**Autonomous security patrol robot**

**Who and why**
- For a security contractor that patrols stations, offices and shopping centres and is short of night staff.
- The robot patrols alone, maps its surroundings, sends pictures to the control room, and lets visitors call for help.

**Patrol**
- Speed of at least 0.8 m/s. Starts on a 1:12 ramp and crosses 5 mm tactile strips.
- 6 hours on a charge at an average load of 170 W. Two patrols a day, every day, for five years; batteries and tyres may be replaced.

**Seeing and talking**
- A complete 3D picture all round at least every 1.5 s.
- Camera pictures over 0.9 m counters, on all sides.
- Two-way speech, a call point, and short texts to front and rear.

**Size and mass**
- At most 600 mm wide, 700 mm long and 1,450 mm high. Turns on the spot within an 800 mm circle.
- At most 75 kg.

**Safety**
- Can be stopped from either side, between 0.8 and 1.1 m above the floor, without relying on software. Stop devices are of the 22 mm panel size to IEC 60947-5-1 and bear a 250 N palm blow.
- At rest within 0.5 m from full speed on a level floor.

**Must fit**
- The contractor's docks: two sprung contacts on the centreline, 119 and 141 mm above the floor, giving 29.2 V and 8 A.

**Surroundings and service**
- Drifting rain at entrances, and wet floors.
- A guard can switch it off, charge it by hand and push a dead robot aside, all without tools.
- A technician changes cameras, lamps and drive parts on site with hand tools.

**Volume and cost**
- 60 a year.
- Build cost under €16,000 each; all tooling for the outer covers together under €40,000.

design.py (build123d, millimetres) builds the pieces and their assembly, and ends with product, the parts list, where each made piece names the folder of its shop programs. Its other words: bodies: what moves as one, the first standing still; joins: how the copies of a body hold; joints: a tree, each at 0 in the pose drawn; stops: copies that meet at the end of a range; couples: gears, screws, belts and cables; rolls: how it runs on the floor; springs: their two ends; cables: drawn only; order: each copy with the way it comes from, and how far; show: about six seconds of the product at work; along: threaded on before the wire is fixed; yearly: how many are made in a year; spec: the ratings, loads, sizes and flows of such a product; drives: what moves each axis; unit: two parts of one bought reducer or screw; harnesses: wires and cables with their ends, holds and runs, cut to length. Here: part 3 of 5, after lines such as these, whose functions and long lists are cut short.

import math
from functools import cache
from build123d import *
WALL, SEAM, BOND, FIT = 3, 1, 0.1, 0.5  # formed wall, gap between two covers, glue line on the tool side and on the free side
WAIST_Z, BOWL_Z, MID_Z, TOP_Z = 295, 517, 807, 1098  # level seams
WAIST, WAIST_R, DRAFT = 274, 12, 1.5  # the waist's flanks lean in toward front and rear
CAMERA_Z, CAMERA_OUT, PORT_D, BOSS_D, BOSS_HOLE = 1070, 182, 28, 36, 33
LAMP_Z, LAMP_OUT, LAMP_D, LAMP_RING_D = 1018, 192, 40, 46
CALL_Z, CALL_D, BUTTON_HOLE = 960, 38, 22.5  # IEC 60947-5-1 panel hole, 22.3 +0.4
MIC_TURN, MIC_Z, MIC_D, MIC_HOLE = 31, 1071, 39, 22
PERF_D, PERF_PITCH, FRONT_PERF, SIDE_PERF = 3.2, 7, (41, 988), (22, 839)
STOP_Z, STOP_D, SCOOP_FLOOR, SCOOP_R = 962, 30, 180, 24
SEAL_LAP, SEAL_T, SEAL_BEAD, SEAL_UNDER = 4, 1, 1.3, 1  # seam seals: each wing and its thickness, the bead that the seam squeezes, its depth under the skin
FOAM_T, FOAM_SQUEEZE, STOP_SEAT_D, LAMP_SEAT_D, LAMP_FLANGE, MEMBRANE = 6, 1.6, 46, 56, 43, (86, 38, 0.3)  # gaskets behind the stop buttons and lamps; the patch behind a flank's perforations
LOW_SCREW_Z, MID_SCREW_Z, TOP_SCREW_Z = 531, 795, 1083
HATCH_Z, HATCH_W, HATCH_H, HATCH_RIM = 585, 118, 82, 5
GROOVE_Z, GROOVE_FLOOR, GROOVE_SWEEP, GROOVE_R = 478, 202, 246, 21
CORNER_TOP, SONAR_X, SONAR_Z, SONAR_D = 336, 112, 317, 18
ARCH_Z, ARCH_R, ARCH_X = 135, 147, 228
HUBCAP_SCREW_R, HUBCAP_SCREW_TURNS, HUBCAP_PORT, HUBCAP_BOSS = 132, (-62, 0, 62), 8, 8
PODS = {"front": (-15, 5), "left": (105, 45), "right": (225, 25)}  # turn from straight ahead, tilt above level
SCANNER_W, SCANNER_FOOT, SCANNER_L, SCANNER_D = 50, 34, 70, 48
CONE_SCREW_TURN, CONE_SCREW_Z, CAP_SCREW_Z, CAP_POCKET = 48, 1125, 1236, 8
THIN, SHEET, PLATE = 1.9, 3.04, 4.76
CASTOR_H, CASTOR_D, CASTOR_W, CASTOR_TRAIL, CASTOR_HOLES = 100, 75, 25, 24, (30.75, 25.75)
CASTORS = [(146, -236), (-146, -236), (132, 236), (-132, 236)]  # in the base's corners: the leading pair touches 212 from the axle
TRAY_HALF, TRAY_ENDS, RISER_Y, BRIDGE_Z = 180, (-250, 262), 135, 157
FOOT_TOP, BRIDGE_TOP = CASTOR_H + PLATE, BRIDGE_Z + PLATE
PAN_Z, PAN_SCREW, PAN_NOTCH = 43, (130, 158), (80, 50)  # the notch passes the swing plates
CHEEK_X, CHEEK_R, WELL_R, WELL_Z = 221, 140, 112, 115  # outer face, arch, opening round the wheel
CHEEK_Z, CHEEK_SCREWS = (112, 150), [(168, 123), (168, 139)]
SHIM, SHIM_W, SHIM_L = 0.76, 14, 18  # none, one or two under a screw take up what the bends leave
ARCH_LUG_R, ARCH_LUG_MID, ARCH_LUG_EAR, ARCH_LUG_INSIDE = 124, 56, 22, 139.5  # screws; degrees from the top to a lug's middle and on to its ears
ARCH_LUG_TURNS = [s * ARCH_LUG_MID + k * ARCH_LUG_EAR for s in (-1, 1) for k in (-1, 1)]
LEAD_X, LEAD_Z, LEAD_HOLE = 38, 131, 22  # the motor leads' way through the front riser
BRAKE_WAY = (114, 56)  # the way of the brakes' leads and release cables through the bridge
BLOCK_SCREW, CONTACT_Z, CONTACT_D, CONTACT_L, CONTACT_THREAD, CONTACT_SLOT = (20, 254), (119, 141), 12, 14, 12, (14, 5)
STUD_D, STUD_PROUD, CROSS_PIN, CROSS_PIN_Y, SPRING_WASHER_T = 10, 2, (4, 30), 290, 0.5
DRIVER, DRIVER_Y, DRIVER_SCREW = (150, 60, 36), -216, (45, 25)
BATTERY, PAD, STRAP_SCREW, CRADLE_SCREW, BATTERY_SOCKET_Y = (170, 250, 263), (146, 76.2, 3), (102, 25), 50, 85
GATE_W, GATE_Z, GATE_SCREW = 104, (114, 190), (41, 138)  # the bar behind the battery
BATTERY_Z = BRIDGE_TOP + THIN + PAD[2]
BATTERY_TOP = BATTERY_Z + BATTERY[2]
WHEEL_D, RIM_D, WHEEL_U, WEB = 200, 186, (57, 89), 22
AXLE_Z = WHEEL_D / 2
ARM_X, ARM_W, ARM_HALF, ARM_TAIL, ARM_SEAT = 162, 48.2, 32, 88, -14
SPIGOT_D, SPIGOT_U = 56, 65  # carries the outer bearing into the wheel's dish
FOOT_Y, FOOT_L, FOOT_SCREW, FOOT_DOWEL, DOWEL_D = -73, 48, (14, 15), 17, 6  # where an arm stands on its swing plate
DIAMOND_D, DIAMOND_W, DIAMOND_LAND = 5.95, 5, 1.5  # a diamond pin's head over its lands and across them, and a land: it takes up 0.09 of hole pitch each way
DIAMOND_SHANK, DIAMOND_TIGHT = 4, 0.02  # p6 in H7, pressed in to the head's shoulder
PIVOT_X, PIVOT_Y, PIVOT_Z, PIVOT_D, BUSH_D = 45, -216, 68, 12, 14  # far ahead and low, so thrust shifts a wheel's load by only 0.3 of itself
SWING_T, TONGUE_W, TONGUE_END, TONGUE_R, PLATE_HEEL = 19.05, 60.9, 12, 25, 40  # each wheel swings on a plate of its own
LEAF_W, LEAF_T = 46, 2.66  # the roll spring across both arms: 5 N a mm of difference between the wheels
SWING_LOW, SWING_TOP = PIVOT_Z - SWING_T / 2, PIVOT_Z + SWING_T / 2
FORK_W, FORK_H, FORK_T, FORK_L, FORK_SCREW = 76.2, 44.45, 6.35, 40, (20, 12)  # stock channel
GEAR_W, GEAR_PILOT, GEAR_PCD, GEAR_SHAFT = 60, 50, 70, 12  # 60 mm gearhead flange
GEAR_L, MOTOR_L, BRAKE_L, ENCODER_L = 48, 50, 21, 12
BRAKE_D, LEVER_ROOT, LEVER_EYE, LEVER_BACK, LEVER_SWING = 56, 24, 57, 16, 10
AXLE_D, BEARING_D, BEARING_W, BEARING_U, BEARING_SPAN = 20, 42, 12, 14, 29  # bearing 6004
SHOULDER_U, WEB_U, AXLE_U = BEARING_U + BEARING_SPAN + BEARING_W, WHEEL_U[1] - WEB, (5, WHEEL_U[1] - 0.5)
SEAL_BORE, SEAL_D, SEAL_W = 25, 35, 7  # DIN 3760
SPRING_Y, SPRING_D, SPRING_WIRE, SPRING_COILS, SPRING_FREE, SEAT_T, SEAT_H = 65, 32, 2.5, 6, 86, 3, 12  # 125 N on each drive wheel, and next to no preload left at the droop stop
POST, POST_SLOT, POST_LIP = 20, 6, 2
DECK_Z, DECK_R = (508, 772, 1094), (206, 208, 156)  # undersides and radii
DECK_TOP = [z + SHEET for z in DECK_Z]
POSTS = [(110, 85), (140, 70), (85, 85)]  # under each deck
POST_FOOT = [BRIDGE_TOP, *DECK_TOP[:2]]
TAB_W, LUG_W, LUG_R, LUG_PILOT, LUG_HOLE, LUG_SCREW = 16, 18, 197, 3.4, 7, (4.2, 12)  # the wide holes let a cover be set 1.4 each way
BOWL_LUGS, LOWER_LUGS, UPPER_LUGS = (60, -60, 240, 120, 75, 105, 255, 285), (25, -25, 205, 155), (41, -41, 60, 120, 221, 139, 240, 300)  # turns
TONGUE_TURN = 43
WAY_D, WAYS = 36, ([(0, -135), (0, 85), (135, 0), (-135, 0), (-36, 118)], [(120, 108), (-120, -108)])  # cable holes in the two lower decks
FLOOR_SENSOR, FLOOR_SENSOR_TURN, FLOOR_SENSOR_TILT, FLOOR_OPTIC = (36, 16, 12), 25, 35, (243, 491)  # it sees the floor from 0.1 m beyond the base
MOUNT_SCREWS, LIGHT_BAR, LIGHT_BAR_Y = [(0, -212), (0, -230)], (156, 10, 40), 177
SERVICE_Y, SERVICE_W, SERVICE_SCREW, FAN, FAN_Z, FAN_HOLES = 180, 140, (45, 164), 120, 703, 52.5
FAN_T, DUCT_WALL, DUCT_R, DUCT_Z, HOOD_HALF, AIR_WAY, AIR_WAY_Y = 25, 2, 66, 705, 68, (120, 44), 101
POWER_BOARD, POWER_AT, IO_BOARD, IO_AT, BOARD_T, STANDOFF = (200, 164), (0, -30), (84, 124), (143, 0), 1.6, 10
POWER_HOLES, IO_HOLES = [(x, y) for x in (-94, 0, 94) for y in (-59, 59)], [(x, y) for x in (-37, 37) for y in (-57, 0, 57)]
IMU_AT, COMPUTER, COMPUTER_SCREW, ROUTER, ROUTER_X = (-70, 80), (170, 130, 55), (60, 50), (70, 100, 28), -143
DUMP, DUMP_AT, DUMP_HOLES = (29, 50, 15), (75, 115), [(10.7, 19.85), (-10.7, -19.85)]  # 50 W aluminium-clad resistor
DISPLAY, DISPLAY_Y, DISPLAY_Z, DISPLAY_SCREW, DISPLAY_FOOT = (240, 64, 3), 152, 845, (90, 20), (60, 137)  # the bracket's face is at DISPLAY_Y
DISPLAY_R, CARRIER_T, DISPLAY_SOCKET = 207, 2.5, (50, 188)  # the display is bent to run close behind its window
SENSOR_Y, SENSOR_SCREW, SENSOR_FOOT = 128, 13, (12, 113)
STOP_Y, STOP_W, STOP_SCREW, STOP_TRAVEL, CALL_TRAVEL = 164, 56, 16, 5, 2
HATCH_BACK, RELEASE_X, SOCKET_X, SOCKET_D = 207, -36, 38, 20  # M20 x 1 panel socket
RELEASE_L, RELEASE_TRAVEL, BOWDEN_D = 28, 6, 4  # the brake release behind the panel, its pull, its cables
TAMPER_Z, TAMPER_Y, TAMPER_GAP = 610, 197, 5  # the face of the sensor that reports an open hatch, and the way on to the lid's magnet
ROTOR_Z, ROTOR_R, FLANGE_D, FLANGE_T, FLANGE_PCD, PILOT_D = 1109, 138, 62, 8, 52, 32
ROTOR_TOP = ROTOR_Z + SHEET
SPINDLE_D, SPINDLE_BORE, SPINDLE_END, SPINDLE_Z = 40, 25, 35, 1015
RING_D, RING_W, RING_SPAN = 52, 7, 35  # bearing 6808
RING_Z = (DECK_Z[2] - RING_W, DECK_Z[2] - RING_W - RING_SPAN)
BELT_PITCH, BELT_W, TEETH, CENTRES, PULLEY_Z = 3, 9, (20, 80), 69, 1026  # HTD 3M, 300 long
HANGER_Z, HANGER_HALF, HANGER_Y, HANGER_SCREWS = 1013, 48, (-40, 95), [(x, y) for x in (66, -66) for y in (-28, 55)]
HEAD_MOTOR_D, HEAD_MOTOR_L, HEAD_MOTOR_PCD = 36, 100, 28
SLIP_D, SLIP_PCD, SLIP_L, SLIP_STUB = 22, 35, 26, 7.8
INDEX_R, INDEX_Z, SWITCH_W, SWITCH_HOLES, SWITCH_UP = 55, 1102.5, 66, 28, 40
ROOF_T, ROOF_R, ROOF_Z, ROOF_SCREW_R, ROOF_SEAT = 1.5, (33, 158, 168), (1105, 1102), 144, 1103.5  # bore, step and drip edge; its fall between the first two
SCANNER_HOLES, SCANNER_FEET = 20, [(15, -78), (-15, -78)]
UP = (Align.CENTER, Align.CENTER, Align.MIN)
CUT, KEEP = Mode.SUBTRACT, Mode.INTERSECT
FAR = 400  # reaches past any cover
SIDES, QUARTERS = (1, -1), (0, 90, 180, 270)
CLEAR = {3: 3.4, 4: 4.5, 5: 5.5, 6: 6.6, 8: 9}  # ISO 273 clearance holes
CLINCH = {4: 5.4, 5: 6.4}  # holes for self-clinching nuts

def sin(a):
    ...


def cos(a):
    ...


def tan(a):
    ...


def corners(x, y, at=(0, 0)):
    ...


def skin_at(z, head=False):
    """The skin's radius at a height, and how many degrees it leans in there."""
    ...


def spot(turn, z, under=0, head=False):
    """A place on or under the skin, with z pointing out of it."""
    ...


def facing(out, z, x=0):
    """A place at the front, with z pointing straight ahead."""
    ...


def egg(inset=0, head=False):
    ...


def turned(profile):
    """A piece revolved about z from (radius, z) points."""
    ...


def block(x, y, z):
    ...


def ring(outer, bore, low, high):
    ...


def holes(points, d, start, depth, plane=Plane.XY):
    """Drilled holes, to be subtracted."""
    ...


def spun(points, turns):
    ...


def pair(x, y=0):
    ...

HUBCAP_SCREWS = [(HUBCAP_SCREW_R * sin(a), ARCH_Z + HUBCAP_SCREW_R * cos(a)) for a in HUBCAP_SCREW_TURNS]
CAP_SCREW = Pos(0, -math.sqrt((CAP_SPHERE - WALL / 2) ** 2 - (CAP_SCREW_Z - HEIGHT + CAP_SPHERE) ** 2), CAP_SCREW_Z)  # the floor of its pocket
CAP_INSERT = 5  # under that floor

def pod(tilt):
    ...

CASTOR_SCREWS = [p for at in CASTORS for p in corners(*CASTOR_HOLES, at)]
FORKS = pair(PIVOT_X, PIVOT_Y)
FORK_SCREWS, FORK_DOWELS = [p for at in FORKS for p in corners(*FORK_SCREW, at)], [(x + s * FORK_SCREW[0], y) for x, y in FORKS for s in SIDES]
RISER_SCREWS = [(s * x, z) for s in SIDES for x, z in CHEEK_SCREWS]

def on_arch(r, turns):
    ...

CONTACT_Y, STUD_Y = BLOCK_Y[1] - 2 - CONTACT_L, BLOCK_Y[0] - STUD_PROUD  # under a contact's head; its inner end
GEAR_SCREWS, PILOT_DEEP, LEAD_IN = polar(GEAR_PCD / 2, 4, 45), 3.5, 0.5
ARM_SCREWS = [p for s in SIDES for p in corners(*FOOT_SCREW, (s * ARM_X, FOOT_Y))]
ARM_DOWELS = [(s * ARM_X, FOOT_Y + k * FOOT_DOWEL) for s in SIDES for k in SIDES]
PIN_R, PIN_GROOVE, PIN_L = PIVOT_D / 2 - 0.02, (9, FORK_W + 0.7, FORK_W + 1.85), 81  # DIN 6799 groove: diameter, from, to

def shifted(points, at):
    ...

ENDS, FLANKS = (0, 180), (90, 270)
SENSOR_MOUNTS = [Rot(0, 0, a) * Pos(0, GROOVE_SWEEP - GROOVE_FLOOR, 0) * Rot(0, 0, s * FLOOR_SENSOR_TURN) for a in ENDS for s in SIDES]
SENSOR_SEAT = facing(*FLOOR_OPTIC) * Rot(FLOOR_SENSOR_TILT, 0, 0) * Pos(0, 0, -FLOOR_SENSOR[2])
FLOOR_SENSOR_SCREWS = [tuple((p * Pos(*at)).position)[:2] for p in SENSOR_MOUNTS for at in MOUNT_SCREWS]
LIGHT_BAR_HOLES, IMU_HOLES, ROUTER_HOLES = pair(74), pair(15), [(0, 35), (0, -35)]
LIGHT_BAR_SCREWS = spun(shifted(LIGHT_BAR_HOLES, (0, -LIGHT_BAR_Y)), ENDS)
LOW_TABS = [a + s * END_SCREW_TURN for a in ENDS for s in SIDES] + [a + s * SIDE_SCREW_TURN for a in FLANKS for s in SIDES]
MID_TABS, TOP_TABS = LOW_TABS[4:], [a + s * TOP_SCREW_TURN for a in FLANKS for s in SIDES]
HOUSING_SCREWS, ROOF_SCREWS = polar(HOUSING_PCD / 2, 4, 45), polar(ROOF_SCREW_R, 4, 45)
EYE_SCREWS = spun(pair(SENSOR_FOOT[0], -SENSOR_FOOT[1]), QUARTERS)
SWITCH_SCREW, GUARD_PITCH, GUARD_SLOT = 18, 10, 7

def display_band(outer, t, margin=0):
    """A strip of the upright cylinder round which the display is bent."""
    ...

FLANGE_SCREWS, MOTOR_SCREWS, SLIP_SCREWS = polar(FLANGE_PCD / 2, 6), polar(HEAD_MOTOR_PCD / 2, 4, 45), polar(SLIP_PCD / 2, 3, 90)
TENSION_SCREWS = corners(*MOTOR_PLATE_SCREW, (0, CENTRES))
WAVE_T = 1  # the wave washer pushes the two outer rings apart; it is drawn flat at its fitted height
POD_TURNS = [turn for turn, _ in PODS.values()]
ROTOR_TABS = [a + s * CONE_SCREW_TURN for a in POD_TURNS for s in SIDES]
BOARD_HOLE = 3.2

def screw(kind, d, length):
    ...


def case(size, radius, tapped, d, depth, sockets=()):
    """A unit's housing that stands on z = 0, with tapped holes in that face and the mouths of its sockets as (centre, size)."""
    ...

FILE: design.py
def standoff(length):
    with BuildPart() as part:
        with BuildSketch():
            RegularPolygon(2.75, 6, major_radius=False)
        extrude(amount=length)
        add(ring(3, 0, -5, 0))
        add(ring(3, 0, length - 7, length), mode=CUT)
    return part.part


def grommet(hole, t):
    r = hole / 2
    return turned([(r - 3, -2), (r + 1.2, -2), (r + 1.2, 0), (r, 0), (r, t), (r + 2, t), (r + 2, t + 2), (r - 3, t + 2)])


def circlip(groove, width, lug, t):
    """DIN 472, as it sits in its groove."""
    r = groove / 2
    with BuildPart() as clip:
        with BuildSketch():
            Circle(r)
            with Locations((0, -0.2 * width)):
                Circle(r - 0.8 * width, mode=CUT)
            with PolarLocations(r - lug + 2.7, 2, -110, 80):
                Circle(2.7)
                Circle(1.25, mode=CUT)
            Rectangle(7, groove, align=(Align.CENTER, Align.MAX), mode=CUT)
        extrude(amount=t)
    return clip.part


CASTOR_AXLE = Pos(0, CASTOR_TRAIL, CASTOR_D / 2 - CASTOR_H) * Rot(0, 90, 0)

def make_castor_plate():
    with BuildPart() as plate:
        add(case((77, 67, -2.5), 6, corners(*CASTOR_HOLES), CLEAR[6], 2.5))
        add(turned([(0, -16.5), (5, -16.5), (7.4, -14.2), (5, -14.2), (5, -6.9), (23, -6.9), (18, -2.5), (0, -2.5)]))  # ball race and king pin
    return plate.part


def make_castor_fork():
    crown = -11.5
    with BuildPart() as fork:
        with BuildSketch(Plane.XZ):
            with Locations((0, crown - CASTOR_H)):
                RectangleRounded(37, 2 * CASTOR_H, 6.25)
                RectangleRounded(32, 2 * CASTOR_H - 5, 3.75, mode=CUT)
        extrude(amount=CASTOR_D, both=True)
        with BuildSketch(Plane.YZ) as leg:
            Polygon((-25, crown), (-25, crown - 9), (CASTOR_TRAIL - 4, -74), (CASTOR_TRAIL + 14, -74), (25, crown), align=None)
            fillet(leg.vertices().group_by(Axis.Y)[0], 9)
        extrude(amount=CASTOR_D, both=True, mode=KEEP)
        add(turned([(0, crown), (25, crown), (23, -7), (0, -7)]))
        add(ring(10.2, 0, -20, 0), mode=CUT)
        add(turned([(0, -23), (7, -23), (7, -18.5), (4, -18.5), (4, 18.5), (7, 18.5), (7, 23), (0, 23)]).moved(CASTOR_AXLE))  # axle bolt and nut
    return fork.part


def make_castor_wheel():
    half = [(4.1, 15.8), (9, 15.8), (9, 5), (25, 5), (28, CASTOR_W / 2), (CASTOR_D / 2, CASTOR_W / 2)]
    with BuildPart() as wheel:
        add(turned([(r, -z) for r, z in half] + half[::-1]))
        fillet(wheel.edges().filter_by(GeomType.CIRCLE).group_by(SortBy.RADIUS)[-1], 4)
    return wheel.part


MOTOR_END = -GEAR_L - MOTOR_L


def make_gearhead():
    with BuildPart() as part:
        add(case((GEAR_W, GEAR_W, -14), 4, GEAR_SCREWS, 5, 14))
        add([ring(GEAR_PILOT - 0.04, 0, 0, 3), ring(GEAR_W - 1, 0, -GEAR_L, -14)])
        add([ring(GEAR_SHAFT + 0.2, 0, -GEAR_L, 3), ring(40.4, 0, 3.9 - GEAR_L, -19.9)], mode=CUT)
    return part.part


def make_gearhead_shaft():
    with BuildPart() as part:
        add([ring(GEAR_SHAFT - 0.02, 0, -20, 22), ring(40, 0, 4 - GEAR_L, -20)])  # shaft and planet carrier
        add(block((0, 7.5), (-1.99, 1.99), (7, 21)))  # key 4 x 4
        add(ring(8.4, 0, -GEAR_L, -26), mode=CUT)
    return part.part


def make_motor_stator():
    with BuildPart() as part:
        with BuildSketch(Plane.XY.offset(-GEAR_L)) as section:
            Rectangle(GEAR_W, GEAR_W)
            chamfer(section.vertices(), 8)
        extrude(amount=-MOTOR_L)
        add([ring(29, 0, MOTOR_END + 5, -GEAR_L - 5), ring(8.1, 0, MOTOR_END, -GEAR_L)], mode=CUT)
    return part.part


def make_motor_rotor():
    with BuildPart() as part:
        add([ring(8, 0, MOTOR_END - BRAKE_L - 8, -27), ring(28, 0, MOTOR_END + 5.2, -GEAR_L - 5.2)])
    return part.part


def make_wheel_brake():
    """With the slot for its release lever, and the lug in which the cable's sheath seats."""
    with BuildPart() as part:
        add([ring(BRAKE_D, 8.4, MOTOR_END - BRAKE_L, MOTOR_END), block((LEVER_ROOT, LEVER_EYE + 6), (-6, 6), (MOTOR_END - 4, MOTOR_END - 1))])
        add(holes([(LEVER_EYE, 0)], BOWDEN_D + 0.2, MOTOR_END, -4), mode=CUT)
        with Locations((LEVER_ROOT + 2, 0, MOTOR_END - LEVER_BACK)):
            Box(8.1, 10.1, 4.1, mode=CUT)
    return part.part


def make_brake_lever():
    reach = LEVER_EYE - LEVER_ROOT
    with BuildPart() as part:
        Cylinder(2, 10, rotation=(90, 0, 0))
        add(block((0, reach + 5), (-5, 5), (-1, 1)))
        add(holes([(reach, 0)], 2, -1, 2), mode=CUT)
    return part.part


def make_wheel_encoder():
    with BuildPart() as part:
        add(ring(44, 0, MOTOR_END - BRAKE_L - ENCODER_L, MOTOR_END - BRAKE_L))
        add(ring(8.4, 0, MOTOR_END - BRAKE_L - 9, 0), mode=CUT)
    return part.part


def make_wheel_driver():
    sockets = [((s * x, DRIVER[1] / 2, 24), (14, 12, 8)) for s in SIDES for x in (LEAD_X - 10, LEAD_X + 10)] + [((s * DRIVER[0] / 2, 0, 22), (4, 17, 9)) for s in SIDES]
    with BuildPart() as part:
        add(case(DRIVER, 3, corners(*DRIVER_SCREW), 4, 8, sockets))
        with Locations((0, 0, DRIVER[2])):
            with GridLocations(10, 1, 13, 1):
                Box(5, DRIVER[1], 8, mode=CUT)  # fins
    return part.part


def make_battery():
    with BuildPart() as part:
        with BuildSketch():
            RectangleRounded(*BATTERY[:2], 8)
        extrude(amount=BATTERY[2])
        with Locations((0, BATTERY_SOCKET_Y, BATTERY[2])):
            Box(22, 11, 16, mode=CUT)  # XT90 socket
        rear, low = BATTERY[1] / 2, BATTERY[2] / 2
        add([block((-50, 50), (rear - 22, rear), (low, low + 28)), block((-50, 50), (rear - 22, rear - 5), (low, low + 45))], mode=CUT)  # recessed grip
    return part.part


def dowel(d, length):
    return turned([(0, 0), (0.4 * d, 0), (d / 2, 0.1 * d), (d / 2, length - 0.1 * d), (0.4 * d, length), (0, length)])


def diamond_pin(shank, head):
    """It clocks what a round dowel locates. The head stands on z = 0, and is relieved along x, toward that dowel."""
    r, tip, edge = (DIAMOND_SHANK + DIAMOND_TIGHT) / 2, DIAMOND_D / 2, 0.1 * DOWEL_D
    x, y = DIAMOND_LAND / 2, -math.sqrt(DIAMOND_D**2 - DIAMOND_LAND**2) / 2
    with BuildPart() as pin:
        add(turned([(0, -shank), (r - edge, -shank), (r, edge - shank), (r, 0), (tip, 0), (tip, head - edge), (tip - edge, head), (0, head)]))
        with BuildSketch():
            Polygon((x, y), (x, -DOWEL_D), (DOWEL_D, 0), (x, DOWEL_D), (x, -y), (DIAMOND_W / 2, 0), align=None)
            mirror(about=Plane.YZ)
        extrude(amount=head, mode=CUT)
    return pin.part


PORTS, PORT_Z = (-60, -36, -12, 12, 36, 60), 22  # x of the computer's sockets, in front and behind


def make_computer():
    sockets = [((x, s * COMPUTER[1] / 2, PORT_Z), (17, 4, 14)) for s in SIDES for x in PORTS]
    with BuildPart() as part:
        add(case(COMPUTER, 4, corners(*COMPUTER_SCREW), 4, 8, sockets))
        with Locations((0, 0, COMPUTER[2])):
            with GridLocations(10, 1, 16, 1):
                Box(6, COMPUTER[1], 24, mode=CUT)  # fins
    return part.part


AERIALS, SMA = shifted(ROUTER_HOLES, (-22, 0)), 6.35  # SMA thread, 1/4-36


def make_router():
    with BuildPart() as part:
        add(case(ROUTER, 4, ROUTER_HOLES, 4, 8, [((x, ROUTER[1] / 2, 14), (15, 4, 14)) for x in (-15, 15)]))
        add(holes(AERIALS, SMA, ROUTER[2], 6))
    return part.part


def make_fan_frame():
    with BuildPart() as part:
        add(case((FAN, FAN, FAN_T), 6, corners(FAN_HOLES, FAN_HOLES), CLEAR[4], FAN_T))
        add(ring(FAN - 4, 0, 0, FAN_T), mode=CUT)
        with BuildSketch():
            Circle(21)
            Rectangle(FAN - 2, 5)
            Rectangle(5, FAN - 2)
        extrude(amount=3)
        add(ring(8, 0, 0, 18))
    return part.part


def make_fan_rotor():
    with BuildPart() as part:
        add(turned([(4.05, 3.2), (21, 3.2), (21, 23), (0, 23), (0, 18.1), (4.05, 18.1)]))
        with Locations(*[Rot(0, 0, 360 * k / 7) * Pos(36, 0, 14) * Rot(35, 0, 0) for k in range(7)]):
            Box(38, 24, 1.5)
    return part.part


def make_main_switch():
    with BuildPart() as part:
        add(case((48, 48, -30), 5, pair(SWITCH_SCREW), 4, 8))
        add([ring(25, 0, 0, 4), holes(pair(13), 6, -30, -12)])
    return part.part


def make_switch_knob():
    """A lock barrel; the guard keeps its key."""
    with BuildPart() as part:
        add([ring(24, 0, 4.05, 8), ring(18, 0, 8, 20)])
        add(block((-1.1, 1.1), (-4, 4), (8, 20)), mode=CUT)
    return part.part


def make_camera():
    with BuildPart() as part:
        add(case((34, 34, 26), 3, pair(SENSOR_SCREW), 3, 6, [((0, 0, 0), (9, 3.2, 13))]))
        add([ring(12, 0, 26, 36), ring(22, 0, 36, CAMERA_OUT - SENSOR_Y - 5)])  # M12 wide-angle lens
    return part.part


LAMP_L = LAMP_OUT - SENSOR_Y


def make_lamp():
    with BuildPart() as part:
        add(turned([(0, 0), (17, 0), (17, LAMP_FLANGE - 2), (LAMP_SEAT_D / 2, LAMP_FLANGE - 2), (LAMP_SEAT_D / 2, LAMP_FLANGE), (LAMP_D / 2, LAMP_FLANGE), (LAMP_D / 2, LAMP_L), (LAMP_D / 2 - 2, LAMP_L), (11.5, LAMP_L - 3), (11.5, LAMP_L - 6), (0, LAMP_L - 6)]))
        add([holes(pair(SENSOR_SCREW), 3, 0, 6), block((-3.2, 3.2), (-2.5, 2.5), (0, 5))], mode=CUT)
    return part.part


def button_body(front):
    """A 22 mm panel button behind its bezel or collar."""
    return turned([(0, -36), (10, -36), (10, -14), (11, -14), (11, 0), *front])


def make_stop_head():
    with BuildPart() as part:
        add([ring(14, 0, 7, 21), ring(STOP_D, 0, 20, 39)])
        fillet(part.edges().group_by(Axis.Z)[-1], 3)
        add(ring(18, 15, 38.5, 39), mode=CUT)
    return part.part


def make_panel_nut():
    with BuildPart() as part:
        with BuildSketch():
            RegularPolygon(14.5, 6)
            Circle(11, mode=CUT)
        extrude(amount=-4)
    return part.part


def make_slot_nut():
    with BuildPart() as part:
        with BuildSketch(Plane.XZ):
            Polygon((2.8, -3.4), (4.8, -1.4), (4.8, 0), (2.8, 0), (2.8, 1.2), (-2.8, 1.2), (-2.8, 0), (-4.8, 0), (-4.8, -1.4), (-2.8, -3.4), align=None)
        extrude(amount=6, both=True)
        Cylinder(2, 10, mode=CUT)
    return part.part


def land(teeth):
    """The radius on which an HTD 3M belt lies."""
    return teeth * BELT_PITCH / math.tau - 0.38


def pulley(teeth, bore, hub_d, hub, screw_z, thread):
    r = land(teeth)
    with BuildPart() as part:
        with BuildSketch(Plane.XY.offset(1)):
            Circle(r)
            with PolarLocations(r - 0.3, teeth):
                Circle(0.95, mode=CUT)
        extrude(amount=BELT_W + 2)
        add([ring(2 * r + 5, 0, 0, 1), ring(2 * r + 5, 0, BELT_W + 3, BELT_W + 4), ring(hub_d, 0, *hub)])
        add([ring(bore, 0, -30, 30), holes([(0, screw_z)], thread, 0, hub_d, Plane.XZ)], mode=CUT)
    return part.part


def make_belt():
    small, large = (land(n) for n in TEETH)
    lean = math.degrees(math.asin((large - small) / CENTRES))
    with BuildPart() as belt:
        with BuildSketch():
            for back, mode in ((1.2, Mode.ADD), (0, CUT)):
                a, b = Vector(cos(lean), sin(lean)) * (large + back), Vector(cos(lean), sin(lean)) * (small + back) + (0, CENTRES)
                with BuildLine():
                    Line(a, b)
                    ThreePointArc(b, (0, CENTRES + small + back), (-b.X, b.Y))
                    Line((-b.X, b.Y), (-a.X, a.Y))
                    ThreePointArc((-a.X, a.Y), (0, -large - back), a)
                make_face(mode=mode)
        extrude(amount=BELT_W)
    return belt.part


def make_head_motor():
    r = HEAD_MOTOR_D / 2
    with BuildPart() as part:
        add(turned([(0, -HEAD_MOTOR_L), (r - 2, -HEAD_MOTOR_L), (r - 2, -86), (r - 0.3, -86), (r - 0.3, -30), (r, -30), (r, 0), (8, 0), (8, 2.5), (3.05, 2.5), (3.05, -8), (0, -8)]))
        add([holes(MOTOR_SCREWS, 3, 0, -7), block((-7.2, 7.2), (-2.5, 2.5), (-HEAD_MOTOR_L, 5 - HEAD_MOTOR_L))], mode=CUT)
    return part.part


def make_head_motor_shaft():
    with BuildPart() as part:
        add(ring(6, 0, -7.9, 27))
        add(block((-3, 3), (-3, -2.5), (7, 27)), mode=CUT)
    return part.part


def make_slip_ring():
    with BuildPart() as part:
        add([ring(44, 0, -2.4, 0), ring(SLIP_D, 0, 0, SLIP_L)])
        add([holes(SLIP_SCREWS, CLEAR[3], 0, -3), ring(SLIP_STUB + 0.1, 0, 4, SLIP_L)], mode=CUT)
    return part.part


def make_locknut():
    with BuildPart() as part:
        add(ring(52, SPINDLE_END, -8, 0))
        with PolarLocations(26, 4):
            Box(4, 5, 16, mode=CUT)
    return part.part


def make_scanner():
    r = SCANNER_D / 2
    with BuildPart() as part:
        add(case((SCANNER_W, SCANNER_W, SCANNER_FOOT), 5, pair(SCANNER_HOLES), 3, 6))
        add(turned([(0, SCANNER_FOOT), (r, SCANNER_FOOT), (r, 44), (r - 1, 44), (r - 3, SCANNER_L - 7), (r, SCANNER_L - 6), (r, SCANNER_L), (0, SCANNER_L)]))
        fillet(part.edges().group_by(Axis.Z)[-1], 2)
    return part.part


def make_rotor_switch():
    with BuildPart() as part:
        add(case((SWITCH_W, SWITCH_W, 16), 4, corners(SWITCH_HOLES, SWITCH_HOLES), CLEAR[3], 16))
        with Locations(Location(), *[Rot(0, 0, a) * Pos(0, -16, 16) for a in POD_TURNS]):
            Box(14, 6, 8, mode=CUT)  # sockets
    return part.part


def make_bush():
    return turned([(PIVOT_D / 2, -1), (10, -1), (10, 0), (BUSH_D / 2, 0), (BUSH_D / 2, 11), (PIVOT_D / 2, 11)])


def make_e_clip():
    with BuildPart() as clip:
        add(ring(18.5, PIN_GROOVE[0], 0, 1.1))
        add(block((-3.8, 3.8), (0, 10), (0, 2)), mode=CUT)
    return clip.part


def make_shaft_seal():
    lip, rim = SEAL_BORE / 2, SEAL_D / 2
    return turned([(lip, 1), (lip + 1.5, 0), (lip + 2, SEAL_W - 2), (rim - 1.5, SEAL_W - 2), (rim - 1.5, 0), (rim, 0), (rim, SEAL_W), (lip + 0.5, SEAL_W)])


def buffer(height):
    return turned([(0, -6), (2, -6), (2, 0), (8, 0), (8, height), (0, height)])


@cache
def nut(d, collar=0):
    """ISO 4032, or ISO 7040 with the collar of its nylon insert."""
    flats, high = {4: (7, 3.2), 6: (10, 5.2), 8: (13, 6.8)}[d]
    with BuildPart() as part:
        with BuildSketch():
            RegularPolygon(flats / 2, 6, major_radius=False)
            Circle(d / 2, mode=CUT)
        extrude(amount=high)
        add(ring(0.9 * flats, d, 0, high + collar))
    return part.part


def clinch_nut(d):
    shank, body = CLINCH[d] / 2, {4: 7.9, 5: 8.7}[d] / 2
    return turned([(d / 2, -0.9), (shank, -0.9), (shank, 0), (body, 0), (body, 2), (d / 2, 2)])


def make_charge_socket():
    r = SOCKET_D / 2
    return turned([(0, -11), (r, -11), (r, 0), (r + 1.5, 0), (r + 1.5, 1.5), (r, 1.5), (r, 6), (r - 1.5, 6), (r - 1.5, -4), (0, -4)])


def make_lug_screw():
    return screw("TAPPING", *LUG_SCREW)


def make_socket_nut():
    with BuildPart() as part:
        with BuildSketch():
            RegularPolygon(SOCKET_D / 2 + 1.5, 6, major_radius=False)
            Circle(SOCKET_D / 2, mode=CUT)
        extrude(amount=-3)
    return part.part


def make_release_guide():
    """The panel bush of the pull, and the housing in which its rod takes both cables."""
    return turned([(0, -RELEASE_L), (8, -RELEASE_L), (8, 0), (4, 0), (4, 11), (2.05, 11), (2.05, -10), (0, -10)])


def make_release_knob():
    return turned([(0, -10), (2, -10), (2, 12), (5, 12), (5, 19), (11, 22), (11, 26), (8, 28), (0, 28)])


def make_dump_resistor():
    with BuildPart() as part:
        add(case((*DUMP[:2], 2.5), 1, DUMP_HOLES, BOARD_HOLE, 2.5))
        Box(14, *DUMP[1:], align=UP)
    return part.part


def skin_layer(outside, inside, half, low, high):
    """What lies between two depths under the front of the skin."""
    with BuildPart() as layer:
        add(block((-half, half), (-FAR, 0), (low, high)))
        add(egg(outside), mode=KEEP)
        add(egg(inside), mode=CUT)
    return layer.part


def upright_seal(low, high):
    """A T as it lies in an upright seam: one wing is stuck behind the front or rear panel, and the side panel closes on the bead and the other wing."""
    back = WALL + BOND
    with BuildPart() as seal:
        add([skin_layer(back, back + SEAL_T, SEAL_LAP, low, high), skin_layer(SEAL_UNDER, back + SEAL_T / 2, SEAL_BEAD / 2, low, high)])
    return seal.part


def make_upper_seam_seal():
    return upright_seal(MID_Z + BOND, DECK_Z[2] - 18 - BOND)


def make_lower_seam_seal():
    return upright_seal(BOWL_Z + SEAM, MID_Z - BOND)


def make_level_seam_seal():
    """An L, stuck behind a lower panel's top edge; its bead lies in the seam under the upper panel."""
    r, lean = skin_at(MID_Z)
    back, half, top, low = r - WALL - BOND, 45 - math.degrees((SEAL_LAP + FIT) / r), MID_Z + SEAL_BEAD / 2, MID_Z + FIT - SEAL_LAP
    foot = back + (MID_Z - low) * tan(lean)
    section = [(r - SEAL_UNDER, top), (back - SEAL_T, top), (foot - SEAL_T, low), (foot, low), (back, top - SEAL_BEAD), (r - SEAL_UNDER, top - SEAL_BEAD)]
    with BuildPart() as seal:
        with BuildSketch(Plane.YZ.rotated((0, 0, 180 - half))):
            Polygon(*section, align=None)
        revolve(axis=Axis.Z, revolution_arc=2 * half)
    return seal.part


def make_vent_membrane():
    (w, h, t), z = MEMBRANE, SIDE_PERF[1]
    return skin_layer(WALL + BOND, WALL + BOND + t, w / 2, z - h / 2, z + h / 2)


def make_floor_sensor():
    _, high, deep = FLOOR_SENSOR
    with BuildPart() as part:
        add(case(FLOOR_SENSOR, 2, pair(SENSOR_SCREW), 3, 6, [((0, -high / 2, deep / 2), (10, 10, 5))]))
        add(holes(pair(8), 6, deep, -1), mode=CUT)  # emitter and receiver
    return part.part


def make_light_bar():
    w, deep, high = LIGHT_BAR
    with BuildPart() as part:
        add(case((w, deep, -high), 2, LIGHT_BAR_HOLES, 3, 6, [((0, deep / 2, -30), (8, 10, 5))]))
        with Locations((0, -deep / 2, GROOVE_Z - DECK_Z[0])):
            with GridLocations(17, 1, 9, 1):
                Box(5, 3, 5)
    return part.part


def make_sonar():
    r = SONAR_D / 2
    with BuildPart() as part:
        add(turned([(0, -16), (r + 1.5, -16), (r + 1.5, -2 * WALL), (r, -2 * WALL), (r, 0), (r - 1, 0.5), (0, 0.5)]))
        add(block((-4, 4), (r - 3, r + 2), (-13.5, -8.5)), mode=CUT)
    return part.part


def make_inertial_unit():
    return case((40, 30, 12), 3, IMU_HOLES, 3, 6, [((20, 0, 7), (10, 10, 5))])


def make_display():
    with BuildPart() as part:
        add(display_band(DISPLAY_R, DISPLAY[2]))
        with Locations(facing(DISPLAY_SOCKET[1], DISPLAY_Z, DISPLAY_SOCKET[0])):
            Box(11, 8, 11.3, align=UP)
            Box(8.4, 5, 5, align=UP, mode=CUT)
    return part.part


def make_antenna():
    return turned([(SMA / 2, 0), (5, 0), (5, 25), (3.5, 100), (0, 102), (0, 7), (SMA / 2, 7)])


def make_stop_switch():
    return button_body([(14.75, 0), (14.75, 11), (7.1, 11), (7.1, 7 - STOP_TRAVEL), (0, 7 - STOP_TRAVEL)])


def make_call_switch():
    return button_body([(CALL_D / 2, 0), (CALL_D / 2, 0.6), (CALL_D / 2 - 2, 2), (10.1, 2), (10.1, -4 - CALL_TRAVEL), (0, -4 - CALL_TRAVEL)])


def make_call_button():
    return turned([(0, -4), (10, -4), (10, 2), (8, 2.8), (0, 3)])


def make_speaker():
    return turned([(0, -5.5), (8, -5.5), (8, -4), (18, -2.5), (18, 0), (16, 0), (6, -2), (0, -1)])


def make_head_bearing():
    """The outer ring of a 6808, with its balls and seals."""
    return turned([(22.15, 0.5), (23.9, 0.5), (23.9, 0), (RING_D / 2, 0), (RING_D / 2, RING_W), (23.9, RING_W), (23.9, RING_W - 0.5), (22.15, RING_W - 0.5)])


MOUNT_H = 5


def make_tie_mount():
    with BuildPart() as part:
        Box(19, 19, 1.5, align=UP)
        Box(6, 10, MOUNT_H, align=UP)
        add(block((-4, 4), (-2.5, 2.5), (1.5, 3.5)), mode=CUT)
    return part.part


# ---------------------------------------------------------------- Places of all copies
HERE, FLIP = [Location()], Rot(180, 0, 0)


def on(points, z):
    return [Pos(x, y, z) for x, y in points]


def under(points, z):
    return [Pos(x, y, z) * FLIP for x, y in points]


def within(frames, places):
    return [frame * place for frame in frames for place in places]


def around(turns, *places):
    return within([Rot(0, 0, a) for a in turns], places or HERE)


def raised(frames, *heights):
    return within(frames, [Pos(0, 0, z) for z in heights])


def sideways(side, x, y, z):
    """A place with z pointing to the robot's left or right, and y up."""
    return Plane((x, y, z), x_dir=(0, side, 0), z_dir=(side, 0, 0)).location


DRIVES = [sideways(s, s * (ARM_X - ARM_W / 2), 0, AXLE_Z) for s in SIDES]
BRAKES = [drive * Rot(0, 0, a) for drive, a in zip(DRIVES, ENDS)]  # both levers point to the rear
PINS = [sideways(-s, s * (PIVOT_X + FORK_W / 2), PIVOT_Y, PIVOT_Z) for s in SIDES]
SWING_PLATES = [Location(), Pos(0, 0, 2 * PIVOT_Z) * Rot(0, 180, 0)]
SEATS = on(pair(ARM_X, SPRING_Y), AXLE_Z + ARM_SEAT) + under(pair(ARM_X, SPRING_Y), BRIDGE_Z)
HUBCAPS = around(FLANKS, facing(ARCH_X, ARCH_Z))
HUBCAP_BOSSES = within(HUBCAPS, around(HUBCAP_SCREW_TURNS))
ARCH_LUGS = [sideways(s, s * CHEEK_X, 0, ARCH_Z) * Rot(0, 0, s * k * ARCH_LUG_MID) for k in SIDES for s in SIDES]
CONTACTS = around([180], *[facing(STUD_Y, z) for z in CONTACT_Z])
CAMERAS, LAMPS = (around(QUARTERS, facing(SENSOR_Y, z)) for z in (CAMERA_Z, LAMP_Z))
DISPLAYS, STOPS, CALL = around(ENDS, facing(DISPLAY_Y, DISPLAY_Z)), around(FLANKS, facing(STOP_Y, STOP_Z)), [spot(0, CALL_Z, -BOND)]
FAN_AT, SWITCH_AT = (around([180], facing(SERVICE_Y, z)) for z in (FAN_Z, HATCH_Z))
RELEASE_AT, SOCKET_AT = (around([180], facing(SERVICE_Y, HATCH_Z, -x)) for x in (RELEASE_X, SOCKET_X))
TAMPER_AT = around([180], facing(SERVICE_Y, TAMPER_Z, -SOCKET_X))
FLOOR_SENSORS = within(SENSOR_MOUNTS, [SENSOR_SEAT])
SLOT_NUTS = around(FLANKS, *[facing(POSTS[2][1] + POST / 2 - POST_LIP, STOP_Z - k * STOP_SCREW, s * POSTS[2][0]) for s in SIDES for k in SIDES])
SPEAKER_TURNS = [s * math.degrees(math.asin(FRONT_PERF[0] / skin_at(FRONT_PERF[1])[0])) for s in SIDES]
SCANNERS, CAP_SCREWS = [Rot(0, 0, turn) * pod(tilt) for turn, tilt in PODS.values()], around(POD_TURNS, CAP_SCREW)
BOARD_POSTS = on(shifted(POWER_HOLES, POWER_AT), DECK_TOP[0]) + on(shifted(IO_HOLES, IO_AT), DECK_TOP[1])
HANGER_FLOOR, LUG_AT = HANGER_Z - SHEET, [(0, -LUG_R)]
LUG_SCREWS = {"Bowl": on(spun(LUG_AT, BOWL_LUGS), DECK_TOP[0]), "Lower": under(spun(LUG_AT, LOWER_LUGS), DECK_Z[1]), "Upper": under(spun(LUG_AT, UPPER_LUGS), DECK_Z[1])}
HEAD_MOTOR_AT, SLIP_AT = on([(0, CENTRES)], HANGER_Z), raised(HERE, HANGER_FLOOR)
TIE_MOUNTS = {
    "Tray-1": under(pair(LEAD_X, -95), BRIDGE_Z) + on([(52, 205)], FOOT_TOP) + on([*pair(135, -118), (135, 118)], BRIDGE_TOP),
    "Service panel-1": [facing(-SERVICE_Y, HATCH_Z + 10, -55)],
    **{f"Display bracket-{n}": around([a], *[facing(DISPLAY_Y - THIN, DISPLAY_Z - 32, s * 60) * FLIP * Rot(0, 0, 90) for s in SIDES]) for n, a in enumerate(ENDS, 1)},
    "Lower deck-1": on([(SOCKET_X, 106)], DECK_TOP[0]),
}
BRAKE_TIE_MOUNTS = within(under([(-70, 105), (-5, 105)], BRIDGE_Z), around([90]))
PANEL_SCREWS = [[spot(a, z) for a in turns] for turns, z in ((LOW_TABS, LOW_SCREW_Z), (MID_TABS, MID_SCREW_Z), (TOP_TABS, TOP_SCREW_Z))]
SHELL_SCREWS = [spot(a, CONE_SCREW_Z, head=True) for a in ROTOR_TABS]
BEHIND_TAB = under([(0, 0)], -WALL - 0.3 - SHEET)

CLINCH_NUTS = {
    "Belly pan-1": under(pair(ARM_X), PAN_Z - THIN),
    **{f"Cheek-{n}": around([a], *[sideways(-1, CHEEK_X - SHEET, y, z) for y, z in HUBCAP_SCREWS + on_arch(ARCH_LUG_R, ARCH_LUG_TURNS)]) for n, a in enumerate(ENDS, 1)},
    "Lower deck-1": within(PANEL_SCREWS[0], BEHIND_TAB),
    "Middle deck-1": within(PANEL_SCREWS[1], BEHIND_TAB) + under(corners(*DISPLAY_FOOT), DECK_Z[1]),
    "Top deck-1": within(PANEL_SCREWS[2], BEHIND_TAB) + under(ROOF_SCREWS, DECK_Z[2]) + on(HANGER_SCREWS + EYE_SCREWS, DECK_TOP[2]),
    "Rotor plate-1": within(SHELL_SCREWS, BEHIND_TAB) + under(spun(SCANNER_FEET, POD_TURNS), ROTOR_Z),
    "Service panel-1": on(pair(*SERVICE_SCREW), DECK_TOP[0] + THIN) + under(pair(*SERVICE_SCREW), DECK_Z[1] - SHIM - THIN),
    "Motor plate-1": on(TENSION_SCREWS, HANGER_Z + SHEET),
}

PLACES = {
    # chassis
    "Tray": HERE,
    "Belly pan": HERE,
    "Pan screw": under(corners(*PAN_SCREW), CASTOR_H - THIN),
    "Cheek": around(ENDS),
    "Cheek screw": around(ENDS, *[facing(RISER_Y + PLATE, z, x) for x, z in RISER_SCREWS]),
    "Cheek nut": around(ENDS, *[facing(RISER_Y - SHIM - SHEET, z, x) * FLIP for x, z in RISER_SCREWS]),
    "Shim": around(ENDS, *[facing(out, z, x) for out in (RISER_Y - SHIM, -RISER_Y) for x, z in CHEEK_SCREWS]) + within(on(pair(*SERVICE_SCREW), DECK_Z[1] - SHIM), around([90])),
    "Clinch nut": [place for places in CLINCH_NUTS.values() for place in places],
    "Castor plate": on(CASTORS, CASTOR_H),
    "Castor fork": on(CASTORS, CASTOR_H),
    "Castor wheel": within(on(CASTORS, CASTOR_H), [CASTOR_AXLE]),
    "Castor screw": under(CASTOR_SCREWS, CASTOR_H - 2.5),
    "Lock nut": on(CASTOR_SCREWS, FOOT_TOP) + under(FORK_SCREWS, CASTOR_H - FORK_T),
    "Lead grommet": [facing(RISER_Y, z, x) for x, z in pair(LEAD_X, LEAD_Z)] + on(pair(*BRAKE_WAY), BRIDGE_Z),
    "Wheel driver": on([(0, DRIVER_Y)], FOOT_TOP),
    "Driver screw": under(corners(*DRIVER_SCREW, (0, DRIVER_Y)), CASTOR_H),
    "Battery cradle": raised(HERE, BRIDGE_TOP),
    "Cradle screw": on(pair(CRADLE_SCREW), BRIDGE_TOP + THIN),
    "Battery pad": on([(0, -75), (0, 75)], BRIDGE_TOP + THIN) + raised(HERE, BATTERY_TOP),
    "Battery": raised(HERE, BATTERY_Z),
    "Battery strap": raised(HERE, BRIDGE_TOP),
    "Strap screw": on(corners(*STRAP_SCREW), BRIDGE_TOP + THIN),
    "Battery gate": HERE,
    "Gate screw": around([180], *[facing(RISER_Y + PLATE + SHEET, z, x) for x, z in pair(*GATE_SCREW)]),
    "Terminal nut": within(SWITCH_AT, under(pair(13), -30)),
    "Charging block": HERE,
    "Block screw": under(pair(*BLOCK_SCREW), CASTOR_H),
    "Charging contact": CONTACTS,
    "Contact pin": [sideways(1, -CROSS_PIN[1] / 2, CROSS_PIN_Y, z) for z in CONTACT_Z],
    "Contact washer": within(CONTACTS, [FLIP]),
    "Contact screw": within(CONTACTS, under([(0, 0)], -SPRING_WASHER_T)),
    "Tie mount": [place for places in TIE_MOUNTS.values() for place in places] + BRAKE_TIE_MOUNTS,
    # wheel drives
    "Pivot fork": within(under(FORKS, CASTOR_H), around([90])),
    "Fork dowel": under(FORK_DOWELS[::2], FOOT_TOP - FIT),
    "Fork diamond pin": on(FORK_DOWELS[1::2], CASTOR_H),
    "Fork screw": on(FORK_SCREWS, FOOT_TOP),
    "Swing plate": SWING_PLATES,
    "Roll spring": raised(HERE, AXLE_Z),
    "Arm dowel": on(ARM_DOWELS[::2], SWING_TOP - 10),
    "Arm diamond pin": within(on(ARM_DOWELS[1::2], SWING_TOP), around([90])),
    "Arm screw": on(ARM_SCREWS, AXLE_Z + LEAF_T),
    "Pivot pin": PINS,
    "E-clip": raised(PINS, PIN_GROOVE[1]),
    "Left arm": DRIVES[:1],
    "Right arm": DRIVES[1:],
    "Bush": [sideways(-s, x + s * TONGUE_W / 2, y, PIVOT_Z) for x, y in FORKS for s in SIDES],
    "Spring seat": SEATS,
    "Seat screw": raised(SEATS, SEAT_H),
    "Spring": raised(SEATS[:2], SEAT_T),
    "Bump stop": under(pair(ARM_X), BRIDGE_Z),
    "Buffer": on(pair(ARM_X), PAN_Z),
    "Axle": DRIVES,
    "Axle bearing inner": raised(DRIVES, BEARING_U, BEARING_U + BEARING_SPAN),
    "Axle bearing outer": raised(DRIVES, BEARING_U, BEARING_U + BEARING_SPAN),
    "Axle spacer": raised(DRIVES, BEARING_U + BEARING_W),
    "Arm circlip": raised(DRIVES, BEARING_U - 1.75),
    "Shaft seal": raised(DRIVES, SPIGOT_U - LEAD_IN - SEAL_W),
    "Seal sleeve": raised(DRIVES, SHOULDER_U),
    "Axle key": DRIVES,
    "Wheel hub": raised(DRIVES, WHEEL_U[0]),
    "Tread": raised(DRIVES, WHEEL_U[0]),
    "Hub washer": raised(DRIVES, WHEEL_U[1]),
    "Hub screw": raised(DRIVES, WHEEL_U[1] + PLATE),
    **dict.fromkeys(("Gearhead", "Gearhead shaft", "Motor stator", "Motor rotor", "Wheel encoder"), DRIVES),
    "Wheel brake": BRAKES,
    "Brake lever": within(BRAKES, on([(LEVER_ROOT, 0)], MOTOR_END - LEVER_BACK)),
    "Gearhead screw": within(DRIVES, on(GEAR_SCREWS, ARM_W)),
    # body frame and what it carries
    "Lower post": on(corners(*POSTS[0]), POST_FOOT[0]),
    "Middle post": on(corners(*POSTS[1]), POST_FOOT[1]),
    "Upper post": on(corners(*POSTS[2]), POST_FOOT[2]),
    "Post foot screw": [p for at, z in zip(POSTS, (BRIDGE_Z, *DECK_Z)) for p in under(corners(*at), z)],
    "Post head screw": [p for at, z in zip(POSTS, DECK_TOP) for p in on(corners(*at), z)],
    **dict.fromkeys(("Lower deck", "Middle deck", "Top deck", "Service panel"), HERE),
    "Deck grommet": on(WAYS[0], DECK_Z[0]) + on(WAYS[1], DECK_Z[1]),
    "Floor sensor": FLOOR_SENSORS,
    "Floor sensor mount": SENSOR_MOUNTS,
    "Mount insert": on(FLOOR_SENSOR_SCREWS, DECK_Z[0]),
    "Floor sensor screw": within(FLOOR_SENSORS, under(pair(SENSOR_SCREW), -WALL)),
    "Light bar": around(ENDS, Pos(0, -LIGHT_BAR_Y, DECK_Z[0])),
    "Bowl unit screw": on(FLOOR_SENSOR_SCREWS + LIGHT_BAR_SCREWS, DECK_TOP[0]),
    "Inertial unit": on([IMU_AT], DECK_TOP[0]),
    "Inertial unit screw": under(shifted(IMU_HOLES, IMU_AT), DECK_Z[0]),
    "Dump resistor": on([DUMP_AT], DECK_TOP[0]),
    "Resistor screw": on(shifted(DUMP_HOLES, DUMP_AT), DECK_TOP[0] + 2.5),
    "Board standoff": BOARD_POSTS,
    "Power board": on([POWER_AT], DECK_TOP[0] + STANDOFF),
    "Interface board": on([IO_AT], DECK_TOP[1] + STANDOFF),
    "Board screw": raised(BOARD_POSTS, STANDOFF + BOARD_T),
    "Service screw": under(pair(*SERVICE_SCREW), DECK_Z[0]) + on(pair(*SERVICE_SCREW), DECK_TOP[1]),
    "Fan frame": within(FAN_AT, [FLIP]),
    "Fan rotor": within(FAN_AT, [FLIP]),
    "Fan screw": within(FAN_AT, on(corners(FAN_HOLES, FAN_HOLES), THIN + DUCT_WALL)),
    **dict.fromkeys(("Fan duct", "Fan hood"), HERE),
    "Hood insert": within(FAN_AT, on(corners(FAN_HOLES, FAN_HOLES), -FAN_T)),
    "Charge socket": raised(SOCKET_AT, THIN),
    "Socket nut": SOCKET_AT,
    "Release guide": RELEASE_AT,
    "Release knob": RELEASE_AT,
    "Release nut": raised(RELEASE_AT, THIN),
    "Hatch sensor": raised(TAMPER_AT, TAMPER_Y - SERVICE_Y),
    "Hatch sensor nut": within(TAMPER_AT, [FLIP, Pos(0, 0, THIN)]),
    "Hatch magnet": raised(TAMPER_AT, TAMPER_Y + TAMPER_GAP - SERVICE_Y),
    "Main switch": SWITCH_AT,
    "Switch knob": SWITCH_AT,
    "Switch screw": within(SWITCH_AT, on(pair(SWITCH_SCREW), THIN)),
    "Computer": raised(HERE, DECK_TOP[1]),
    "Router": on([(ROUTER_X, 0)], DECK_TOP[1]),
    "Case screw": under(corners(*COMPUTER_SCREW) + shifted(ROUTER_HOLES, (ROUTER_X, 0)), DECK_Z[1]),
    "Antenna": on(shifted(AERIALS, (ROUTER_X, 0)), DECK_TOP[1] + ROUTER[2]),
    "Display bracket": around(ENDS),
    "Display foot screw": on(corners(*DISPLAY_FOOT), DECK_TOP[1] + THIN),
    **dict.fromkeys(("Display carrier", "Display"), around(ENDS)),
    "Carrier insert": within(DISPLAYS, under(corners(*DISPLAY_SCREW), 0)),
    "Display screw": within(DISPLAYS, under(corners(*DISPLAY_SCREW), -THIN)),
    "Sensor bracket": around(QUARTERS),
    "Camera": CAMERAS,
    "Lamp": LAMPS,
    "Lamp lens": LAMPS,
    "Lamp gasket": raised(LAMPS, LAMP_FLANGE),
    "Sensor screw": within([p for both in zip(CAMERAS, LAMPS) for p in both], under(pair(SENSOR_SCREW), -THIN)),
    "Top deck screw": under(HANGER_SCREWS, DECK_Z[2] - SHEET),
    "Sensor bracket screw": under(EYE_SCREWS, DECK_Z[2] - THIN),
    "Stop bracket": around(FLANKS),
    "Slot nut": SLOT_NUTS,
    "Slot screw": raised(SLOT_NUTS, POST_LIP + SHEET),
    "Stop switch": STOPS,
    "Stop button": STOPS,
    "Stop gasket": STOPS,
    "Panel nut": raised(STOPS, -SHEET) + raised(CALL, -WALL - 0.6),
    # head
    **dict.fromkeys(("Head housing", "Spindle", "Motor hanger", "Rotor plate"), HERE),
    "Housing screw": on(HOUSING_SCREWS, DECK_TOP[2]),
    "Head bearing inner": raised(HERE, *RING_Z),
    "Head bearing outer": raised(HERE, *RING_Z),
    "Bearing spacer": raised(HERE, RING_Z[1] + RING_W),
    "Head circlip": raised(HERE, RING_Z[1] - 2),
    "Wave washer": raised(HERE, RING_Z[0] - WAVE_T),
    "Spindle sleeve": raised(HERE, RING_Z[1] + RING_W),
    "Head pulley": raised(HERE, PULLEY_Z),
    "Head set screw": [facing(SPINDLE_END / 2 + 4, PULLEY_Z + 16.5)],
    "Locknut": raised(HERE, PULLEY_Z),
    "Head motor": HEAD_MOTOR_AT,
    "Head motor shaft": HEAD_MOTOR_AT,
    "Motor plate": HEAD_MOTOR_AT,
    "Tension screw": under(TENSION_SCREWS, HANGER_FLOOR),
    "Head motor screw": within(HEAD_MOTOR_AT, on(MOTOR_SCREWS, SHEET)),
    "Motor pulley": on([(0, CENTRES)], PULLEY_Z),
    "Motor set screw": [facing(6.5 - CENTRES, PULLEY_Z - 3.5)],
    "Belt": raised(HERE, PULLEY_Z + 2),
    "Slip ring": SLIP_AT,
    "Slip ring rotor": SLIP_AT,
    "Slip ring screw": within(SLIP_AT, under(SLIP_SCREWS, -2.4)),
    "Slip ring coupling": raised(SLIP_AT, SLIP_L + 2),
    "Index sensor": on([(0, -INDEX_R)], INDEX_Z),
    "Index nut": under([(0, -INDEX_R)], DECK_Z[2]) + on([(0, -INDEX_R)], DECK_TOP[2]),
    "Index magnet": on([(0, -INDEX_R)], ROTOR_Z),
    "Labyrinth ring": HERE,
    "Ring screw": on(ROOF_SCREWS, ROOF_SEAT),
    "Rotor screw": on(FLANGE_SCREWS, ROTOR_TOP),
    "Rotor standoff": on(corners(SWITCH_HOLES, SWITCH_HOLES), ROTOR_TOP),
    "Network hub": raised(HERE, ROTOR_TOP + SWITCH_UP),
    "Network hub screw": on(corners(SWITCH_HOLES, SWITCH_HOLES), ROTOR_TOP + SWITCH_UP + 16),
    **{f"{side.capitalize()} {piece}": around([turn]) for side, (turn, _) in PODS.items() for piece in ("scanner bracket", "head shell")},
    "Scanner": SCANNERS,
    "Scanner gasket": raised(SCANNERS, SCANNER_FOOT),
    "Scanner screw": within(SCANNERS, under(pair(SCANNER_HOLES), -SHEET)),
    "Scanner foot screw": on(spun(SCANNER_FEET, POD_TURNS), ROTOR_TOP + SHEET),
    "Shell screw": SHELL_SCREWS,
    "Insert": raised(CAP_SCREWS, -CAP_INSERT),
    "Head cap": around(POD_TURNS[:1]),
    "Cap screw": CAP_SCREWS,
    # covers
    **{f"{face} {tier} panel": around(turns) for face, turns in (("Front", [0]), ("Rear", [180]), ("Side", FLANKS)) for tier in ("upper", "lower")},
    "Panel screw": [place for tier in PANEL_SCREWS for place in tier],
    **dict.fromkeys(("Display window", "Window frame", "Bowl end", "Bowl side", "Light strip", "Left sonar corner", "Right sonar corner", "End waist bar", "Side waist bar"), around(ENDS)),
    "Sonar": around(ENDS, *[facing(WAIST / 2, SONAR_Z, s * SONAR_X) for s in SIDES]),
    "Bowl lug": around(BOWL_LUGS),
    "Lower lug": around(LOWER_LUGS),
    "Upper lug": around(UPPER_LUGS),
    "Panel tongue": around([a + s * TONGUE_TURN for a in ENDS for s in SIDES]),
    **{f"{tier} lug screw": places for tier, places in LUG_SCREWS.items()},
    "Lamp ring": around(QUARTERS),
    **dict.fromkeys(("Stop seat", "Vent membrane"), around(FLANKS)),
    **dict.fromkeys(("Upper seam seal", "Lower seam seal"), around([a + s * 45 for a in ENDS for s in SIDES])),
    "Level seam seal": around(ENDS + FLANKS),
    "Camera bezel": around(QUARTERS),
    "Camera window": around(QUARTERS, facing(CAMERA_OUT - 0.5, CAMERA_Z)),
    "Microphone port": around([MIC_TURN, -MIC_TURN]),
    "Microphone": around([MIC_TURN, -MIC_TURN], spot(0, MIC_Z, 3)),
    "Speaker seat": around(SPEAKER_TURNS),
    "Speaker": around(SPEAKER_TURNS, spot(0, FRONT_PERF[1], 7)),
    "Call switch": CALL,
    "Call button": CALL,
    "Hatch frame": around([180]),
    "Hatch lid": around([180]),
    "Front base cover": HERE,
    "Rear base cover": HERE,
    "Arch lug": ARCH_LUGS,
    "Arch screw": within(ARCH_LUGS, on(spun([(0, ARCH_LUG_R)], (ARCH_LUG_EAR, -ARCH_LUG_EAR)), ARCH_X - CHEEK_X - 0.5)),
    "Wheel cover": HUBCAPS,
    "Wheel cover boss": HUBCAP_BOSSES,
    "Wheel cover screw": within(HUBCAP_BOSSES, on([(0, HUBCAP_SCREW_R)], HUBCAP_BOSS)),
}
